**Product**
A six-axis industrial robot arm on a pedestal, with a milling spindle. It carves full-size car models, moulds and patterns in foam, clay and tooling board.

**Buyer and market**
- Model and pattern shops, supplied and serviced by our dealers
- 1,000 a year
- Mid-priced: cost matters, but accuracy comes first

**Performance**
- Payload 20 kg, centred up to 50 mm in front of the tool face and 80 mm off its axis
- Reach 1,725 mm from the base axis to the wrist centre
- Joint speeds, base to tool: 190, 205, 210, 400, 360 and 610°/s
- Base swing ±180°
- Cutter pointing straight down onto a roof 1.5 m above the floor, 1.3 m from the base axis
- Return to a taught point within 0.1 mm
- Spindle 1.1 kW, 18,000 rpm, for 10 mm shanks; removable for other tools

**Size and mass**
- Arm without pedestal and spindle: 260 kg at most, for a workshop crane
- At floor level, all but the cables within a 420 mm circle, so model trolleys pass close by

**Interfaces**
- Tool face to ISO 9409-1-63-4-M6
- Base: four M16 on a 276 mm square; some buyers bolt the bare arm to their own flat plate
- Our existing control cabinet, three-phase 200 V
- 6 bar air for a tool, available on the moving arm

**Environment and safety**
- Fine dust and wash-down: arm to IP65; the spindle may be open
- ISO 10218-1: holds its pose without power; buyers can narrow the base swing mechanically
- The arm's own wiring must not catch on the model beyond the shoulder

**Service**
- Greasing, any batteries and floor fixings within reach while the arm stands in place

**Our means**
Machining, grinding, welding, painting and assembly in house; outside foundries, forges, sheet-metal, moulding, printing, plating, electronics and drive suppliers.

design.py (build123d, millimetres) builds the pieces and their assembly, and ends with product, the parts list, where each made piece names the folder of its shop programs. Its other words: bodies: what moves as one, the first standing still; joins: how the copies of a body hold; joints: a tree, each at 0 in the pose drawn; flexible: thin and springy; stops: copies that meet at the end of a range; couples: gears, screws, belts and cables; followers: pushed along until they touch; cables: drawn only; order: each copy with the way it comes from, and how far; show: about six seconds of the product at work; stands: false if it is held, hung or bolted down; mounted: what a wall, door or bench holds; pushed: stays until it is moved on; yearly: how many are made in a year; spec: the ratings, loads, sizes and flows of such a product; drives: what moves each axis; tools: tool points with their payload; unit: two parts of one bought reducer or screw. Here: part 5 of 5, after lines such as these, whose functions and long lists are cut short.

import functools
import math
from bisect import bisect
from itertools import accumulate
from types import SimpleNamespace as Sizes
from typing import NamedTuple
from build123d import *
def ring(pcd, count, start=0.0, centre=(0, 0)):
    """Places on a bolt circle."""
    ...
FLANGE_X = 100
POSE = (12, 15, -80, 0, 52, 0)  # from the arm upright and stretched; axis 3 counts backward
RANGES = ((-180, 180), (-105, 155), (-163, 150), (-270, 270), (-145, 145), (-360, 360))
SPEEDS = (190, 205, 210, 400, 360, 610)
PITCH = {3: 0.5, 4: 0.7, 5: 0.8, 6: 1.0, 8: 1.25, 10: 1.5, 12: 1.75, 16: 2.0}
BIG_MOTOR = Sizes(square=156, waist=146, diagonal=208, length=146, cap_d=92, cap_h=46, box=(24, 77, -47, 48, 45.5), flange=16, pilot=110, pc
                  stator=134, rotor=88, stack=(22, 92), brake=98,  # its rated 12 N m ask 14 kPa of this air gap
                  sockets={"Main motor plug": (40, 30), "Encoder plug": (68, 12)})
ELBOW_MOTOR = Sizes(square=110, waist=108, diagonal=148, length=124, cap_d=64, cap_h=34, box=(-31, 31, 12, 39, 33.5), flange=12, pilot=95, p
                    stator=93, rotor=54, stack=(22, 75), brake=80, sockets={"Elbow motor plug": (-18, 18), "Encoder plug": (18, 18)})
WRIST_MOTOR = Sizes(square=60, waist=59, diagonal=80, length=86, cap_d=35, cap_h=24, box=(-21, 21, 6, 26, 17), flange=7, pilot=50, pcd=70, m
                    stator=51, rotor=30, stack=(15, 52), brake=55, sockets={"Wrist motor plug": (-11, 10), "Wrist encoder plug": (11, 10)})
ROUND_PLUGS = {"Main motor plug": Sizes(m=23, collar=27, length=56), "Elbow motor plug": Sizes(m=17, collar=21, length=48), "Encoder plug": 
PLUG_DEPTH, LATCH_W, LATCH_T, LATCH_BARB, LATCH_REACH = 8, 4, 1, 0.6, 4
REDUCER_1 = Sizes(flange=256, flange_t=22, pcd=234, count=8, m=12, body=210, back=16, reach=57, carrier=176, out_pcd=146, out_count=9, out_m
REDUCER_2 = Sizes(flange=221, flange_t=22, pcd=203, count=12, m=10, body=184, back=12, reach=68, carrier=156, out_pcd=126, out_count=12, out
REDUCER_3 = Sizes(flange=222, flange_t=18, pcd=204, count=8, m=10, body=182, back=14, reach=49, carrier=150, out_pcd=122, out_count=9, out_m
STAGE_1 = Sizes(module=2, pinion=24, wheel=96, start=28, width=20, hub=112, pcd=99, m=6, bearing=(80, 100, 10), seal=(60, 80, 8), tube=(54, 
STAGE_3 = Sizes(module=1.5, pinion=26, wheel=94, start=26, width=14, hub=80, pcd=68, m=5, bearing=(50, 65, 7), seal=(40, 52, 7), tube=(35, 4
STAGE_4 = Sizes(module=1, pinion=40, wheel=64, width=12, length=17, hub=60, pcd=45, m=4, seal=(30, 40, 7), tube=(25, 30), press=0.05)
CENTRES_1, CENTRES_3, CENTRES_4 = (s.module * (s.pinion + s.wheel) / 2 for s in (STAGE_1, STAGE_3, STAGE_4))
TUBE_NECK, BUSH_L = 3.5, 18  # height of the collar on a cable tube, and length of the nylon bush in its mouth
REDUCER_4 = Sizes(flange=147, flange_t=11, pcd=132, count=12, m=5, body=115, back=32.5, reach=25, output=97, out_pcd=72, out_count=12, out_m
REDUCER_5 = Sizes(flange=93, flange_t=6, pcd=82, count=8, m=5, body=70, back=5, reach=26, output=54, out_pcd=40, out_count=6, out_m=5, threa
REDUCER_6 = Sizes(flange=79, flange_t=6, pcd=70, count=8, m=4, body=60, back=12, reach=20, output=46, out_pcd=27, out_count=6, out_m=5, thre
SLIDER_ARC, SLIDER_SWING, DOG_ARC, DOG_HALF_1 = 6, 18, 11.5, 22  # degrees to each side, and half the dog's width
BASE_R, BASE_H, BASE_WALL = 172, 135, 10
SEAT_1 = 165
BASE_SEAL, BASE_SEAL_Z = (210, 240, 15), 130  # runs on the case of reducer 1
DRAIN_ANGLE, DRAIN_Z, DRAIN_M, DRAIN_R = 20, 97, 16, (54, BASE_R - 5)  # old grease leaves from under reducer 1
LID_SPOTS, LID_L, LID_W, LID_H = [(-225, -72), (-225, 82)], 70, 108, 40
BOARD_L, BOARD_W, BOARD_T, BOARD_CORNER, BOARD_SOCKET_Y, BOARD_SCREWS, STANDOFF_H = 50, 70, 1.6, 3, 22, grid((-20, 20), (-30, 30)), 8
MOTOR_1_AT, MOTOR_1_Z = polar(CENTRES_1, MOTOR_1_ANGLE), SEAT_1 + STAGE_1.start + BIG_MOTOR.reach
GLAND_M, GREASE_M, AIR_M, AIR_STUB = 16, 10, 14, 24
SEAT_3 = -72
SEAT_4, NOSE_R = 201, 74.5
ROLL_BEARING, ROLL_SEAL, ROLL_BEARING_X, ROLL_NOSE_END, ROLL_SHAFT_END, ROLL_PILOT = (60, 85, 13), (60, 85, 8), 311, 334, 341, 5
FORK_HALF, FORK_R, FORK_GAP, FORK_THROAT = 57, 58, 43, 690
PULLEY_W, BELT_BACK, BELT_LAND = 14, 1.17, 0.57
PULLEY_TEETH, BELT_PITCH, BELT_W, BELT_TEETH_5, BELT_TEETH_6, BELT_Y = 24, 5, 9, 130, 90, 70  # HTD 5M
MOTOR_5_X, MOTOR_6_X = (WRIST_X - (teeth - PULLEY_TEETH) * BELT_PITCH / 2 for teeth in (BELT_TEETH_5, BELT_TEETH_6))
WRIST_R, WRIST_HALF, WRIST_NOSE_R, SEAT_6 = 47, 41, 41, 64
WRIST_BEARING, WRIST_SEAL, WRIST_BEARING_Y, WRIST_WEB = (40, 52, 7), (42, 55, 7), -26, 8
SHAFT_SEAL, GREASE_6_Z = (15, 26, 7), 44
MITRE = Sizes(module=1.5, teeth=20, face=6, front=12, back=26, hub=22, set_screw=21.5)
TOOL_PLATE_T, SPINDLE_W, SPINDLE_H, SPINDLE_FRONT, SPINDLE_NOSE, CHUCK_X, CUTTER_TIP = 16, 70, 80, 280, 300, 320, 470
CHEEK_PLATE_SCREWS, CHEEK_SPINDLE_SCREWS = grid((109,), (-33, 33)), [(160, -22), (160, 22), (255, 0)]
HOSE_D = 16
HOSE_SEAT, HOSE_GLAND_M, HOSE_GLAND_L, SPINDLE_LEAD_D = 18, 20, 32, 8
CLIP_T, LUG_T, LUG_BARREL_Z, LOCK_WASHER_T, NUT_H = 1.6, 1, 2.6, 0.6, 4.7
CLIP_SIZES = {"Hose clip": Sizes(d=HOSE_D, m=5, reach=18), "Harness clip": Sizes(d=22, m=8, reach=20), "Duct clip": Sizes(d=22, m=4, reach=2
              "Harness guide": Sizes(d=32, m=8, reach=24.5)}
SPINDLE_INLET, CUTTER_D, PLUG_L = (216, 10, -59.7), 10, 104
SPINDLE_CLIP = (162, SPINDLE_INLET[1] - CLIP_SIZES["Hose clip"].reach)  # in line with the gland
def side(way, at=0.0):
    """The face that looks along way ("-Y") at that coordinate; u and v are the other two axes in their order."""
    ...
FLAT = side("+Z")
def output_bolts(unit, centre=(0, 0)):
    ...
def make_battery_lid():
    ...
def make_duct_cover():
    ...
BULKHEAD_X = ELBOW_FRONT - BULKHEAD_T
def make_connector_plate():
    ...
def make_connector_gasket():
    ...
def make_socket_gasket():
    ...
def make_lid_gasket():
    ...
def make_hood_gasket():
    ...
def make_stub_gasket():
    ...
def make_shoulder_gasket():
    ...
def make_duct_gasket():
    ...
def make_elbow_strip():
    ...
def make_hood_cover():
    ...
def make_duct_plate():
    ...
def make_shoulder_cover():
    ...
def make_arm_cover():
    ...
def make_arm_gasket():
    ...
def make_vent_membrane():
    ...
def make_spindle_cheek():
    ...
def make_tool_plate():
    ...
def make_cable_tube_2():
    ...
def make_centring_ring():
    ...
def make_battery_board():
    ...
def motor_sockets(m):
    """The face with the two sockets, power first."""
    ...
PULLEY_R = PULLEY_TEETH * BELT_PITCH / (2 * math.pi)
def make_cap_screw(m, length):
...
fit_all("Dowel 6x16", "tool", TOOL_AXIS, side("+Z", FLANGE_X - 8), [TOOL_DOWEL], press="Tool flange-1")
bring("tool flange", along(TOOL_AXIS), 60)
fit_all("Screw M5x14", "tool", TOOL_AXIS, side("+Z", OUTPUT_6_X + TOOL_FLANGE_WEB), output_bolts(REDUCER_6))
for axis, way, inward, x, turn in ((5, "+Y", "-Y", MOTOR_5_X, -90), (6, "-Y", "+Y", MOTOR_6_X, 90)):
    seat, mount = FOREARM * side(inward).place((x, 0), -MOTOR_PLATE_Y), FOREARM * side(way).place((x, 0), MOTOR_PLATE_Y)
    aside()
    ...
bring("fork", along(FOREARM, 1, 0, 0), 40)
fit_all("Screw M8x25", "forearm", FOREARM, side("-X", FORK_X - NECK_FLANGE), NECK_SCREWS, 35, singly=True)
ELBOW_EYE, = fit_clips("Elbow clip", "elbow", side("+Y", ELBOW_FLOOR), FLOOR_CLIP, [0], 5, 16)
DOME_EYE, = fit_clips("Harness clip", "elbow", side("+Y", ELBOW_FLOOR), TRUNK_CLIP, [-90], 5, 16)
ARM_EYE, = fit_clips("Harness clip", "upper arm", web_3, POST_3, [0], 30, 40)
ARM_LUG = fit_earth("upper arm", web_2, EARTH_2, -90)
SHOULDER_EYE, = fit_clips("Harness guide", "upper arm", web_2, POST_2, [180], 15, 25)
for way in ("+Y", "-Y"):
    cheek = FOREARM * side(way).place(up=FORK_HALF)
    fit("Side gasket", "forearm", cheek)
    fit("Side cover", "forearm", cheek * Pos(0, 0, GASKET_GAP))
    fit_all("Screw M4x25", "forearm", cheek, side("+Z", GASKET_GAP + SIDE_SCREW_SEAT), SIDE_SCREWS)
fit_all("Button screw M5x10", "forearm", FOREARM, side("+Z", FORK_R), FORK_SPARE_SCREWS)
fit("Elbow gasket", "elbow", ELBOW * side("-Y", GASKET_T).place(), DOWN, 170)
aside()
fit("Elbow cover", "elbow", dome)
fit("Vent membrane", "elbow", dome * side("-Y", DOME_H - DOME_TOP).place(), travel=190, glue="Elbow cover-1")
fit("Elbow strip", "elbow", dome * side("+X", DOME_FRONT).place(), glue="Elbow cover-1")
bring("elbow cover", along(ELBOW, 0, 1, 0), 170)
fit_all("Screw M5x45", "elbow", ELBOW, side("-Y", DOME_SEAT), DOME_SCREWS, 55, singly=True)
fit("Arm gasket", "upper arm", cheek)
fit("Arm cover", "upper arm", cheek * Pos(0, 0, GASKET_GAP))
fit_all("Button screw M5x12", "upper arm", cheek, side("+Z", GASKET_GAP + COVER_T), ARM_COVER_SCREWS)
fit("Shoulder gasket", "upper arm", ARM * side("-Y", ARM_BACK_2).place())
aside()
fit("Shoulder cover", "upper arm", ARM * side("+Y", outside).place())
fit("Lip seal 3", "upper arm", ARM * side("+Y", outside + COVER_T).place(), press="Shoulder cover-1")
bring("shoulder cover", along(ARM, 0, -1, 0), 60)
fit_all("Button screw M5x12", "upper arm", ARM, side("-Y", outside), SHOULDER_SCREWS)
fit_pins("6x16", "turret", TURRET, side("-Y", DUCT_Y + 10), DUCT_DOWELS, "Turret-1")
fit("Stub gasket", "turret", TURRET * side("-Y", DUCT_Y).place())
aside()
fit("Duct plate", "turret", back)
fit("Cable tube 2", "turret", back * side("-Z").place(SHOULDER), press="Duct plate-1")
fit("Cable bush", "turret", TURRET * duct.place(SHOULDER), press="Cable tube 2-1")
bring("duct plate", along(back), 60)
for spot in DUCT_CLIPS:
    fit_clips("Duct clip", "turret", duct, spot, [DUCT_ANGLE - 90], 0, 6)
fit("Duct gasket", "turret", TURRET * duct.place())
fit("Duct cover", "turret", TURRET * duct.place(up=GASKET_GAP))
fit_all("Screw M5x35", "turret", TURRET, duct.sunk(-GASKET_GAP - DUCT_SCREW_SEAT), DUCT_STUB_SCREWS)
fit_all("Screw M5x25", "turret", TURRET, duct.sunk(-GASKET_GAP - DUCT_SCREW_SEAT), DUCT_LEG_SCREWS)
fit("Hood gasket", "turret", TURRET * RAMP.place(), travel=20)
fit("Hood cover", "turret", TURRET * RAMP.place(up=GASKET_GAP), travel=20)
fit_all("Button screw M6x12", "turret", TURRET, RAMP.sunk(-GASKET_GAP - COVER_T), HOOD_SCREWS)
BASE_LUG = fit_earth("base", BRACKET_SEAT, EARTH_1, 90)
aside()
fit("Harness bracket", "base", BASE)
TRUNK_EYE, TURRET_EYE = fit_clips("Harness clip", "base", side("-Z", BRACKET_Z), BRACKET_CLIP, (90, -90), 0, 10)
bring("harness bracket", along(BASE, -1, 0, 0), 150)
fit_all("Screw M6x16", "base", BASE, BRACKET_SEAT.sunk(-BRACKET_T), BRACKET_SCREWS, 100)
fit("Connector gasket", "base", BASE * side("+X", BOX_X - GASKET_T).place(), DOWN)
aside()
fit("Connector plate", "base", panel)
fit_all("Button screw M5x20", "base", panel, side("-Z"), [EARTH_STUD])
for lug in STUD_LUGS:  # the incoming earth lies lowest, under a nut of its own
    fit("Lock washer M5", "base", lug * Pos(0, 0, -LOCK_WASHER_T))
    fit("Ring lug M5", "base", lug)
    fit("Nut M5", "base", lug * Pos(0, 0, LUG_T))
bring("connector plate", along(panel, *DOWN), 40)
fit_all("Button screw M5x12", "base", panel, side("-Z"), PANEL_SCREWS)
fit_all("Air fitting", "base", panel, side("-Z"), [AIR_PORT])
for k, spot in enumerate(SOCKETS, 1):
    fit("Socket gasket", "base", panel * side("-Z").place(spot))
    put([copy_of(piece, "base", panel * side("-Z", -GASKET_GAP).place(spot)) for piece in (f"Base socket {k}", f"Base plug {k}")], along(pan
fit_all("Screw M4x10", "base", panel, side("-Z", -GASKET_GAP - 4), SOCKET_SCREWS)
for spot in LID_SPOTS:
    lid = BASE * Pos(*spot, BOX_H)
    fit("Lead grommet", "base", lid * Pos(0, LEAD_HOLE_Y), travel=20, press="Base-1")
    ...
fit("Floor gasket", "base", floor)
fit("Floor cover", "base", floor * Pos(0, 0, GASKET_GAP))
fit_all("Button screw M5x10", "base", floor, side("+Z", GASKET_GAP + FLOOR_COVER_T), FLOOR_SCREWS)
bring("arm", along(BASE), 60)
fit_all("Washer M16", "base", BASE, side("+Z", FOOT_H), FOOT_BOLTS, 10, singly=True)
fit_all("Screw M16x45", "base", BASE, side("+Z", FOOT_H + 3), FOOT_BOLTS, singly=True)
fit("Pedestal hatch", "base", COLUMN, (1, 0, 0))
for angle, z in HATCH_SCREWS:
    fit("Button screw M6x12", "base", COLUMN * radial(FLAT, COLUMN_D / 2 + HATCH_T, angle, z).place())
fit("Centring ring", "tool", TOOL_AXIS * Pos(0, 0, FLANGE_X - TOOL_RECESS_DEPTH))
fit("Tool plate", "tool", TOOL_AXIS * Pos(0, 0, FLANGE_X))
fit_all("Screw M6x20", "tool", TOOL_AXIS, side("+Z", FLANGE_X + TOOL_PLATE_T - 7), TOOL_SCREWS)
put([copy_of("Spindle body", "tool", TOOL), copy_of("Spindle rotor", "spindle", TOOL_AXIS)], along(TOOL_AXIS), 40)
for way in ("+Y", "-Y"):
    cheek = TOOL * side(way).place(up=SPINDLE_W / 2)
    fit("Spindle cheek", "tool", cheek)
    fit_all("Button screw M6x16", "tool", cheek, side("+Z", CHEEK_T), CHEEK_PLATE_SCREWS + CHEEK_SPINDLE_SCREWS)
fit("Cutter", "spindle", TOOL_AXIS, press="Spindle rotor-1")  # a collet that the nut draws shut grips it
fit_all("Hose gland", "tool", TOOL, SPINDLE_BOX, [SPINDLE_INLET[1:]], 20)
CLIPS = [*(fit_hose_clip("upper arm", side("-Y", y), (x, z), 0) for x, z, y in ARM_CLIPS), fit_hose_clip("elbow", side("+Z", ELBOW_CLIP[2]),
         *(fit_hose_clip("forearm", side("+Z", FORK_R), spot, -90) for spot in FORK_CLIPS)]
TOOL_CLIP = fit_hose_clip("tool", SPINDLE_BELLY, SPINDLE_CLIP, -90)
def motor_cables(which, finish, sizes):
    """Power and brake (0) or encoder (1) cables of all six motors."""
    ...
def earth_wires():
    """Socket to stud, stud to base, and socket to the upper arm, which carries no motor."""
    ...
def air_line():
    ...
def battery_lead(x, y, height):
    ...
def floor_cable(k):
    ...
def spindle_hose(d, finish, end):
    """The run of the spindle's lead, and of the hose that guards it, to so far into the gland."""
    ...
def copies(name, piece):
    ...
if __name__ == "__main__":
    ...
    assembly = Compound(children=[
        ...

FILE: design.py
        *copies("Vent membrane", make_vent_membrane()),  # Vent membrane
        *copies("Elbow strip", make_elbow_strip()),  # Elbow strip
        *copies("Screw M5x45", make_cap_screw(5, 45)),  # Screw M5x45
        *copies("Arm gasket", make_arm_gasket()),  # Arm gasket
        *copies("Arm cover", make_arm_cover()),  # Arm cover
        *copies("Button screw M5x12", make_button_screw(5, 12)),  # Button screw M5x12
        *copies("Shoulder gasket", make_shoulder_gasket()),  # Shoulder gasket
        *copies("Shoulder cover", make_shoulder_cover()),  # Shoulder cover
        *copies("Stub gasket", make_stub_gasket()),  # Stub gasket
        *copies("Duct plate", make_duct_plate()),  # Duct plate
        *copies("Cable tube 2", make_cable_tube_2()),  # Cable tube 2
        *copies("Cable bush", make_cable_bush(STAGE_3)),  # Cable bush
        *copies("Duct clip", make_p_clip(CLIP_SIZES["Duct clip"])),  # Duct clip
        *copies("Screw M4x6", make_cap_screw(4, 6)),  # Screw M4x6
        *copies("Duct gasket", make_duct_gasket()),  # Duct gasket
        *copies("Duct cover", make_duct_cover()),  # Duct cover
        *copies("Screw M5x35", make_cap_screw(5, 35)),  # Screw M5x35
        *copies("Screw M5x25", make_cap_screw(5, 25)),  # Screw M5x25
        *copies("Hood gasket", make_hood_gasket()),  # Hood gasket
        *copies("Hood cover", make_hood_cover()),  # Hood cover
        *copies("Button screw M6x12", make_button_screw(6, 12)),  # Button screw M6x12
        *copies("Connector gasket", make_connector_gasket()),  # Connector gasket
        *copies("Connector plate", make_connector_plate()),  # Connector plate
        *copies("Button screw M5x20", make_button_screw(5, 20)),  # Button screw M5x20
        *copies("Lock washer M5", make_washer(5.3, 10, LOCK_WASHER_T)),  # Lock washer M5
        *copies("Ring lug M5", make_ring_lug(5)),  # Ring lug M5
        *copies("Nut M5", make_nut_m5()),  # Nut M5
        *copies("Socket gasket", make_socket_gasket()),  # Socket gasket
        *copies("Base socket 1", make_base_socket()),  # Base socket 1
        *copies("Base plug 1", make_base_plug()),  # Base plug 1
        *copies("Base socket 2", make_base_socket()),  # Base socket 2
        *copies("Base plug 2", make_base_plug()),  # Base plug 2
        *copies("Base socket 3", make_base_socket()),  # Base socket 3
        *copies("Base plug 3", make_base_plug()),  # Base plug 3
        *copies("Lead grommet", make_lead_grommet()),  # Lead grommet
        *copies("Standoff", make_standoff()),  # Standoff
        *copies("Battery board", make_battery_board()),  # Battery board
        *copies("Screw M3x6", make_cap_screw(3, 6)),  # Screw M3x6
        *copies("Lid gasket", make_lid_gasket()),  # Lid gasket
        *copies("Battery lid", make_battery_lid()),  # Battery lid
        *copies("Screw M4x35", make_cap_screw(4, 35)),  # Screw M4x35
        *copies("Centring ring", make_centring_ring()),  # Centring ring
        *copies("Tool plate", make_tool_plate()),  # Tool plate
        *copies("Spindle body", make_spindle_body()),  # Spindle body
        *copies("Spindle rotor", make_spindle_rotor()),  # Spindle rotor
        *copies("Spindle cheek", make_spindle_cheek()),  # Spindle cheek
        *copies("Button screw M6x16", make_button_screw(6, 16)),  # Button screw M6x16
        *copies("Cutter", make_cutter()),  # Cutter
        *copies("Hose gland", make_hose_gland()),  # Hose gland
        *copies("Spacer M5x10", make_washer(5.3, 12, 10)),  # Spacer M5x10
        *copies("Hose clip", make_p_clip(CLIP_SIZES["Hose clip"])),  # Hose clip
    ])


# ---- The product ----
WHITE, DARK = "#f1f0e6 paint", "#2c2b30 paint"


def made(material, finish, *names):
    return {name: {"folder": name.lower().replace(" ", "_"), "material": material, "finish": finish} for name in names}


def bought(sold_as, material, finish, grams, threads=None):
    return {"bought": sold_as, "material": material, "finish": finish, "grams": grams, **({"threads": threads} if threads else {})}


def threads(face, spots, m, depth, pitch=None, male=False):
    return [{"male": male, "d": m, "pitch": pitch or PITCH[m], "from": listed(face.point(spot)), "to": listed(face.point(spot, -depth))} for spot in spots]


def stub(m, depth, pitch):
    return threads(FLAT, [(0, 0)], m, depth, pitch, male=True)


def motor_pieces(kind, m, rating, grams):
    sold_as, (face, sockets) = f"AC servo motor {rating}, with 24 V spring-applied brake and absolute encoder", motor_sockets(m)
    return {f"{kind} frame": bought(sold_as, "aluminium", DARK, 0.28 * grams), f"{kind} stator": bought(sold_as, "electrical steel", "copper", 0.31 * grams),
            f"{kind} rotor": bought(sold_as, "steel", "bright steel", 0.2 * grams, threads(side("-Z", -m.reach), [(0, 0)], m.end_m, 2.8 * m.end_m)),
            f"{kind} brake": bought(sold_as, "steel", "zinc steel", 0.14 * grams), f"{kind} bearing": bought(sold_as, "bearing steel", "bright steel", 0.015 * grams),
            f"{kind} encoder": bought(sold_as, "aluminium", "#66656b paint", 0.04 * grams,
                                      [t for plug, spot in sockets.items() if plug in ROUND_PLUGS for t in threads(face, [spot], ROUND_PLUGS[plug].m, PLUG_DEPTH, 1)])}


def cycloid_pieces(axis, u, stage, torque, grams):
    name, sold_as = f"Reducer {axis}", f"two-stage cycloidal reducer{', hollow' * bool(u.bore)}, {u.ratio} to 1, {torque} N m, with main bearings and seal"
    hub = stage and threads(side("+Z", stage.start), ring(stage.pcd, 6), stage.m, stage.start - u.back - 2)
    case, carrier, bearing, disc, crank, shaft = grams
    return {f"{name} case": bought(sold_as, "alloy steel", WHITE, case), f"{name} O-ring": bought(sold_as, "rubber NBR", "black rubber", 4),
            f"{name} carrier": bought(sold_as, "alloy steel", "grey steel", carrier, threads(side("-Z", -u.reach), output_bolts(u), u.out_m, 2 * u.out_m)),
            f"{name} main bearing": bought(sold_as, "bearing steel", "bright steel", bearing), f"{name} disc": bought(sold_as, "bearing steel", "blackened steel", disc),
            f"{name} crankshaft": bought(sold_as, "bearing steel", "bright steel", crank), f"{name} input": bought(sold_as, "alloy steel", "bright steel", shaft, hub)}


def wave_pieces(axis, u, size, rating, grams, finish="grey steel"):
    name, sold_as = f"Reducer {axis}", f"strain wave reducer, sealed {'hollow' if u.bore else 'input shaft'} unit {size}, {u.ratio} to 1, {rating}"
    hub = u.bore and threads(side("-Z", -u.tail), ring(STAGE_4.pcd, 6), STAGE_4.m, 5)
    housing, bearing, cup, generator = grams
    return {f"{name} housing": bought(sold_as, "alloy steel", finish, housing), f"{name} roller bearing": bought(sold_as, "bearing steel", "bright steel", bearing),
            f"{name} flexspline": bought(sold_as, "alloy steel", "bright steel", cup, threads(side("+Z", u.reach), output_bolts(u), u.out_m, u.thread)),
            f"{name} wave generator": bought(sold_as, "alloy steel", "bright steel", generator, hub)}


def bearing_pieces(name, sold_as, *grams):
    return {f"{name} {part}": bought(sold_as, "bearing steel", "bright steel", mass) for part, mass in zip(("outer ring", "inner ring", "balls"), grams)}


def hinge(name, carrier, moves, frame, point, way, **more):
    return {"name": name, "type": "hinge", "on": carrier, "moves": moves, "at": listed(at(frame, *point)), "axis": listed(along(frame, *way)), **more}


# Cap screws are of class 12.9, all screws and fittings carry a locking and sealing coat, and the castings' joint faces a liquid gasket
STANDARDS = {"Screw ": "ISO4762 ", "Button screw ": "ISO7380 ", "Set screw ": "ISO4026 ", "Nut ": "ISO4032 ", "Washer ": "ISO7089 ", "Dowel ": "ISO2338 "}
X, Y, Z, ORIGIN = (1, 0, 0), (0, 1, 0), (0, 0, 1), (0, 0, 0)
LINKS, AXES = list(FRAMES), (Z, Y, (0, -1, 0), X, Y, X)
CONTACTS = ("3 contacts 690 V 40 A and 24 contacts 250 V 10 A", "6 contacts 690 V 40 A and 12 contacts 250 V 10 A", "36 gold-plated signal contacts")  # three modules in each base socket
TORQUES = ((980, 2450), (1200, 3000), (440, 1200), (70, 190), (61, 96), (34, 44))  # rated and peak, the lesser of reducer and geared motor

product = {
    "name": "Six-axis industrial robot arm, 20 kg, 1725 mm, on a pedestal with a milling spindle",
    "yearly": 1000,
    "pieces": {
        **made("ductile iron", WHITE, "Base", "Turret"),
        **made("aluminium A356", WHITE, "Battery lid", "Duct cover", "Upper arm", "Elbow housing", "Elbow cover", "Roll housing", "Roll nose", "Forearm", "Fork", "Side cover", "Wrist body"),
        **made("mild steel S235", WHITE, "Pedestal column", "Pedestal plate", "Pedestal foot", "Pedestal hatch", "Floor cover", "Connector plate", "Hood cover", "Duct plate"),
        **made("mild steel S235", "zinc steel", "Motor plate", "Harness bracket"),
        **made("structural steel S355", "zinc steel", "Stop slider"),
        **made("aluminium 5052-H32", WHITE, "Arm cover"),
        **made("aluminium 6061-T6", WHITE, "Shoulder cover", "Spindle cheek", "Tool plate"),
        **made("alloy steel 42CrMo4", "grey steel", "Pinion 1", "Pinion 3", "Pinion 4", "Centre gear 1", "Centre gear 3", "Roll gear"),
        **made("steel C45", "grey steel", "Cable tube 1", "Cable tube 2", "Cable tube 3", "Cable tube 4", "Support sleeve", "Centring ring"),
        **made("alloy steel 42CrMo4", "grey steel", "Bevel shaft", "Roll shaft"),
        **made("alloy steel 42CrMo4", "nickel", "Tool flange"),
        **made("rubber NBR", "black rubber", "Floor gasket", "Connector gasket", "Socket gasket", "Lid gasket", "Hood gasket", "Stub gasket", "Duct gasket", "Shoulder gasket", "Arm gasket", "Elbow gasket",
               "Side gasket", "Wrist grommet"),
        **made("foam", "black foam", "Elbow strip"),  # closed cells
        **made("fabric", "black fabric", "Vent membrane"),  # laminated with expanded PTFE, which breathes and keeps out dust and water
        **made("FR4", "green plastic", "Battery board"),
        **motor_pieces("Main motor", BIG_MOTOR, "200 V 2.5 kW, 12 N m, 5000 rpm", 13500),
        **motor_pieces("Elbow motor", ELBOW_MOTOR, "200 V 1.4 kW, 4.5 N m, 5000 rpm", 6000),
        **motor_pieces("Wrist motor", WRIST_MOTOR, "200 V 400 W, 1.27 N m, 6000 rpm", 1300),
        **{name: bought(f"keyed circular cable plug M{ROUND_PLUGS[name].m}, {rating}", "brass", "black plastic", grams, stub(ROUND_PLUGS[name].m, PLUG_DEPTH - 2, 1))
           for name, rating, grams in (("Main motor plug", "6 poles, 630 V 30 A", 110), ("Elbow motor plug", "6 poles, 630 V 14 A", 60), ("Encoder plug", "8 poles, screened, 30 V 2 A", 25))},
        "Wrist motor plug": bought("keyed latching cable plug, 6 poles, pitch 4.2, 600 V 9 A", "PA6", "white plastic", 3),
        "Wrist encoder plug": bought("keyed latching cable plug, 6 poles, pitch 3, gold-plated signal contacts", "PA6", "black plastic", 2),
        **cycloid_pieces(1, REDUCER_1, STAGE_1, 980, (6350, 5550, 390, 1760, 195, 1260)),
        **cycloid_pieces(2, REDUCER_2, None, 1225, (4600, 5400, 350, 1950, 255, 195)),
        **cycloid_pieces(3, REDUCER_3, STAGE_3, 490, (4080, 4020, 340, 1070, 190, 420)),
        **wave_pieces(4, REDUCER_4, 32, "76 N m, tilting moment 580 N m", (2930, 130, 900, 400), WHITE),
        **wave_pieces(5, REDUCER_5, 20, "61 N m average", (475, 52, 235, 130)),
        **wave_pieces(6, REDUCER_6, 17, "34 N m average", (355, 45, 170, 118)),
        **bearing_pieces("Gear bearing 1", "thin section bearing 80 x 100 x 10, radial, 15 kN", 72, 62, 19),
        **bearing_pieces("Gear bearing 3", "thin section bearing 50 x 65 x 7, radial, 6.1 kN", 23, 20, 7),
        **bearing_pieces("Wrist bearing", "thin section bearing 40 x 52 x 7, radial, 3.4 kN", 15, 13, 3.5),
        **bearing_pieces("Roll bearing", "thin section bearing 6912, 60 x 85 x 13, radial, 19 kN, static 16 kN", 89, 70, 33),
        **bearing_pieces("Bevel bearing", "BEARING 6902", 11, 6),
        **bearing_pieces("Pulley bearing", "BEARING 6802", 5, 3),
        **{name: bought("rotary shaft seal {} x {} x {}, type A, nbr".format(*size), "rubber NBR", "black rubber", grams)
           for name, size, grams in (("Lip seal 1", STAGE_1.seal, 11), ("Lip seal 3", STAGE_3.seal, 7), ("Lip seal 4", STAGE_4.seal, 5), ("Lip seal 5", WRIST_SEAL, 7), ("Lip seal 6", SHAFT_SEAL, 3),
                                     ("Roll seal", ROLL_SEAL, 14), ("Base seal", BASE_SEAL, 110))},
        **{f"Belt {axis}": {**bought(f"timing belt round-tooth 5 mm, 9 wide, endless, {teeth * BELT_PITCH} long, {teeth} teeth", "rubber", "black rubber", teeth // 6), "flexible": True}
           for axis, teeth in ((5, BELT_TEETH_5), (6, BELT_TEETH_6))},
        "Pulley": bought("timing pulley HTD 5M, 24 teeth, hubless, bore 14 with keyway", "aluminium", "aluminium", 35, threads(side("+Y", PULLEY_R - BELT_LAND), [(0, 0)], 4, 11.5)),
        "Mitre gear": bought("mitre bevel gear, module 1.5, 20 teeth, hardened, bore 10 with keyway", "alloy steel", "blackened steel", 40, threads(side("+Y", MITRE.hub / 2), [(0, MITRE.set_screw)], 4, 6)),
        "Key 3x10": bought("parallel key DIN 6885 A 3 x 3 x 10", "steel C45", "bright steel", 0.7),
        "Key 5x10": bought("parallel key DIN 6885 A 5 x 5 x 10", "steel C45", "bright steel", 1.8),
        **{f"Diamond pin {d}x{length}": bought(f"diamond locating pin {d} x {length}, hardened and ground, shank r6, head e7", "alloy steel", "bright steel", grams) for d, length, grams in ((6, 16, 2.8), (10, 30, 14))},
        "Stop bumper": bought("block buffer 30 x 20 x 20 for M5, polyurethane 90 Shore A on a steel plate", "TPU", "#d9d6c4 plastic", 24),
        "Track buffer": bought("round buffer 20 x 12, polyurethane 90 Shore A", "TPU", "#d9d6c4 plastic", 4.5),
        "Cable gland": bought("cable gland M16x1.5, IP68", "PA6", "black plastic", 8, stub(GLAND_M, 7, 1.5)),
        "Hose gland": bought("conduit gland M20x1.5 for 16 mm hose, with strain relief for a lead of 6 to 10, IP68", "PA6", "light grey plastic", 18, stub(HOSE_GLAND_M, 9, 1.5)),
        "Taper plug": bought("taper screw plug DIN 906 M10x1", "steel", "zinc steel", 4, stub(GREASE_M, 8, 1)),
        "Grease nipple": bought("grease nipple M10x1, cone head", "steel", "zinc steel", 7, stub(GREASE_M, 7, 1)),
        "Air fitting": bought("bulkhead push-in union M14x1 for 6 mm tube", "brass", "nickel", 33, stub(AIR_M, AIR_STUB, 1)),
        "Drain plug": bought("screw plug DIN 908 M10x1", "steel", "zinc steel", 8, stub(GREASE_M, 8, 1)),
        "Base drain plug": bought("screw plug DIN 908 M16x1.5", "steel", "zinc steel", 24, stub(DRAIN_M, 12, 1.5)),
        "Lock washer M5": bought("serrated lock washer DIN 6798 A 5.3", "spring steel", "zinc steel", 0.3),
        **{name: bought(f"flanged cable bush {s.tube[0] - 3} x {s.tube[0]} x {BUSH_L}, rounded edges", "PA6", "black plastic", s.tube[0] // 7) for name, s in (("Cable bush 1", STAGE_1), ("Cable bush", STAGE_3), ("Cable bush 4", STAGE_4))},
        "Lead grommet": bought("sleeve grommet for an 11 mm hole and a 2.5 mm lead", "rubber", "black rubber", 2),
        **{name: bought(f"P-clip {size.d} mm, band 15 wide, rubber-lined steel, M{size.m}", "steel", "zinc steel", 0.75 * size.d) for name, size in CLIP_SIZES.items() if name.endswith("clip")},
        "Harness guide": bought("P-clip 32 mm, band 15 wide, nylon-coated steel, M8", "steel", "black plastic", 20),
        "Spacer M5x10": bought("spacer sleeve 5.3 x 12 x 10", "aluminium", "aluminium", 2.5),
        **{f"Spacer M8x{length}": bought(f"spacer sleeve 8.4 x 16 x {length}", "steel", "zinc steel", 1.1 * length) for length in (5, 15, 30)},
        **{f"Ring lug M{m}": bought(f"crimp ring terminal M{m} for a 2.5 mm2 earth wire", "copper", "nickel", m / 4) for m in (5, 8)},
        "Standoff": bought("hexagon standoff M3 x 8, male and female", "brass", "nickel", 1.6, stub(3, 6, 0.5) + threads(side("+Z", STANDOFF_H), [(0, 0)], 3, 6)),
        **{f"Base {part} {k}": bought(f"heavy-duty connector size 10 B, keyed, with {contacts}: bulkhead housing with two levers, and hood", "aluminium", "#9b9a98 paint", 250)
           for k, contacts in enumerate(CONTACTS, 1) for part in ("socket", "plug")},
        "Spindle body": bought("milling spindle motor 220 V 1.1 kW, 18000 rpm, air-cooled, with ER20 collet chuck", "aluminium", WHITE, 2700,
                               [t for way in ("+Y", "-Y") for t in threads(side(way).sunk(-SPINDLE_W / 2), CHEEK_SPINDLE_SCREWS, 6, 12)]
                               + threads(SPINDLE_BOX, [SPINDLE_INLET[1:]], HOSE_GLAND_M, 12, 1.5) + threads(SPINDLE_BELLY, [SPINDLE_CLIP], 5, 11)),
        "Spindle rotor": bought("milling spindle motor 220 V 1.1 kW, 18000 rpm, air-cooled, with ER20 collet chuck", "steel", "blackened steel", 1500),
        "Cutter": bought("tapered ball-nose cutter, shank 10, 160 long", "high-speed steel", "grey steel", 80),
        **{f"End washer M{m}": bought(f"large washer M{m} x {d}", "steel", "zinc steel", grams) for m, d, grams in ((8, 28, 13), (5, 25, 5.5), (4, 20, 3))},

        **{name: {"bought": standard + name.removeprefix(kind), "finish": "zinc steel"} for name in PLACES for kind, standard in STANDARDS.items() if name.startswith(kind)},
    },
    "bodies": BODIES,
    "joins": JOINS,
    "joints": [
        # The controller keeps the ranges, and axes 1 to 3 have padded stops one degree beyond theirs.
        # They are those of the bare arm; with this spindle the controller holds axis 5 to 130 degrees, and axes 4 and 6 to what the hose allows
        *[hinge(f"axis {k + 1}", LINKS[k], LINKS[k + 1], FRAMES[LINKS[k + 1]], ORIGIN, AXES[k], range=[end - POSE[k] for end in RANGES[k]]) for k in range(6)],
        hinge("stop slider", "base", "stop slider", BASE, (0, 0, BASE_H), Z, range=[-SLIDER_SWING, SLIDER_SWING]),
        hinge("input 1", "turret", "input 1", TURRET, (0, 0, SEAT_1), Z),
        hinge("motor 1", "turret", "motor 1", TURRET, (*MOTOR_1_AT, MOTOR_1_Z), Z),
        hinge("motor 2", "turret", "motor 2", ARM, ORIGIN, Y),
        hinge("input 3", "elbow", "input 3", ELBOW, (0, SEAT_3, 0), Y),
        hinge("motor 3", "elbow", "motor 3", ELBOW, (-CENTRES_3, 0, 0), Y),
        hinge("input 4", "elbow", "input 4", ELBOW, (SEAT_4, 0, 0), X),
        hinge("motor 4", "elbow", "motor 4", ELBOW, (BULKHEAD_X, CENTRES_4, 0), X),
        hinge("input 5", "forearm", "input 5", WRIST, (0, FORK_HALF, 0), Y),
        hinge("motor 5", "forearm", "motor 5", FOREARM, (MOTOR_5_X, 0, 0), Y),
        hinge("input 6", "wrist", "input 6", WRIST, (SEAT_6, 0, 0), X),
        hinge("bevel shaft", "wrist", "bevel shaft", WRIST, (0, -FORK_GAP, 0), Y),  # its bearings are in the fork; it lies on axis 5, and its turn is counted from the wrist
        hinge("motor 6", "forearm", "motor 6", FOREARM, (MOTOR_6_X, 0, 0), Y),
        hinge("spindle", "tool", "spindle", TOOL, (SPINDLE_FRONT, 0, 0), X),
    ],
    "stops": [{"joint": "stop slider", "at": way * SLIDER_SWING, "between": ["Stop slider-1", f"Track buffer-{k}"]} for k, way in ((1, -1), (2, 1))],
    "followers": [{"joint": "stop slider", "between": ["Stop slider-1", "Turret-1"], "pushed": True}],
    "couples": [
        {"follows": "input 1", "drive": "axis 1", "ratio": REDUCER_1.ratio, "between": ["Reducer 1 input-1", "Reducer 1 carrier-1"], "unit": True},
        {"follows": "motor 1", "drive": "input 1", "ratio": -STAGE_1.wheel / STAGE_1.pinion, "between": ["Pinion 1-1", "Centre gear 1-1"]},
        {"follows": "motor 2", "drive": "axis 2", "ratio": REDUCER_2.ratio, "between": ["Reducer 2 input-1", "Reducer 2 carrier-1"], "unit": True},
        {"follows": "input 3", "drive": "axis 3", "ratio": -REDUCER_3.ratio, "between": ["Reducer 3 input-1", "Reducer 3 carrier-1"], "unit": True},
        {"follows": "motor 3", "drive": "input 3", "ratio": -STAGE_3.wheel / STAGE_3.pinion, "between": ["Pinion 3-1", "Centre gear 3-1"]},
        *[{"follows": f"input {axis}", "drive": f"axis {axis}", "ratio": -u.ratio, "between": [f"Reducer {axis} wave generator-1", f"Reducer {axis} flexspline-1"], "unit": True}
          for axis, u in ((4, REDUCER_4), (5, REDUCER_5), (6, REDUCER_6))],
        {"follows": "motor 4", "drive": "input 4", "ratio": -STAGE_4.wheel / STAGE_4.pinion, "between": ["Pinion 4-1", "Roll gear-1"]},
        {"follows": "motor 5", "drive": "input 5", "between": ["Pulley-3", "Pulley-1"], "belt": "Belt 5-1"},
        {"follows": "bevel shaft", "drive": "input 6", "ratio": 1, "between": ["Mitre gear-1", "Mitre gear-2"]},
        {"follows": "motor 6", "drive": "bevel shaft", "between": ["Pulley-4", "Pulley-2"], "belt": "Belt 6-1"},
    ],
    "drives": [
        *[{"joint": f"axis {k + 1}", "by": DRIVE_PAIRS[k + 1], "rated": rated, "peak": peak, "speed": SPEEDS[k], "brake": True, **({"with": "axis 5"} if k == 5 else {})} for k, (rated, peak) in enumerate(TORQUES)],
        {"joint": "spindle", "by": ["Spindle body-1", "Spindle rotor-1"], "rated": 0.58, "peak": 1, "speed": 108000},
    ],
    "tools": [{"on": "Tool flange-1", "at": listed(at(TOOL, FLANGE_X, 0, 0)), "payload_kg": 20}],
    # The controller stands in a cabinet of its own; its two-channel stop circuit cuts the amplifiers and the brake supply, which closes all brakes.
    # The main breaker, the fuses, each motor's overload trip and the lock against restarting are in the cabinet too.
    # Motor rail: amplifiers 1 to 6, 200 V three-phase. Base socket 2 feeds motors 1 and 2 (14 A, 38 A peak, 4 x 2.5 mm2) on six 40 A contacts.
    # Socket 1 feeds motor 3 (8 A, 19 A peak, 4 x 1.25 mm2) on three 40 A contacts, and motors 4 to 6 (2.6 A, 7 A peak, 4 x 0.5 mm2) on nine of 10 A.
    # The power cables have thin-walled ETFE cores (3 across at 2.5 mm2) in a PUR sleeve; their crimped contacts are pushed into the plugs once they are drawn in.
    # Earth: from the cabinet by socket 1 to the stud, the base and the upper arm; turret, elbow and fork by the fourth core of their motors' cables.
    # Brake rail: six brake outputs, 24 V, 3.5 A in all, on two 10 A contacts and one more pair in each motor's power cable.
    # Encoder rail: 5 V, 1 A, and one serial input for each encoder, by base socket 3 (30 of its 36 contacts) and six screened cables.
    # Backup rail: two battery boards, 3.6 V, under 1 mA, each fused and joined to three encoder cables at socket 3.
    # Spindle: its own inverter, 220 V, 4.5 A, and its earth, by a lead of 4 x 1 mm2 in the outside hose.
    # Air: 6 bar for a tool, from the union on the connector plate to that on the elbow, in a 6 x 4 tube that is listed with the cables
    "cables": [*motor_cables(0, "black rubber", (10, 10, 8, 5.5, 5.5, 5.5)), *motor_cables(1, "dark grey rubber", (6, 6, 5, 5, 5, 5)), air_line(), *earth_wires(),
               *[battery_lead(*spot, height) for spot, height in zip(LID_SPOTS, (85, 98))], *[floor_cable(k) for k in range(3)],
               spindle_hose(HOSE_D, "light grey plastic", HOSE_SEAT), spindle_hose(SPINDLE_LEAD_D, "light grey rubber", HOSE_GLAND_L + 12)],
    "order": BENCHES[0],
    "show": [
        {"move": {"axis 2": -14, "axis 3": 6, "axis 5": 25, "spindle": 720}, "seconds": 1},
        {"move": {"axis 1": -35, "axis 2": 22, "axis 3": 14, "axis 4": 6, "axis 5": 20, "axis 6": -35, "spindle": 1800}, "seconds": 1.3},
        {"move": {"axis 1": 25, "axis 2": 18, "axis 3": 6, "axis 5": 16, "axis 6": 25, "spindle": 3600}, "seconds": 1.6, "steady": True},
        {"move": {"axis 1": 65, "axis 2": 40, "axis 3": -8, "axis 4": 80, "axis 5": -125, "axis 6": -70, "spindle": 5040}, "seconds": 1.5},
        {"move": {"axis 1": 0, "axis 2": 0, "axis 3": 0, "axis 4": 0, "axis 5": 0, "axis 6": 0, "spindle": 6120}, "seconds": 1.4},
    ],
    "stands": False,
    "mounted": ["Pedestal foot-1"],
    "spec": {"grams": 230000 + 68000 + 6000, "volts": 200, "ip": 65, "mates": [["Tool flange-1", "PCD 63"]]},
}
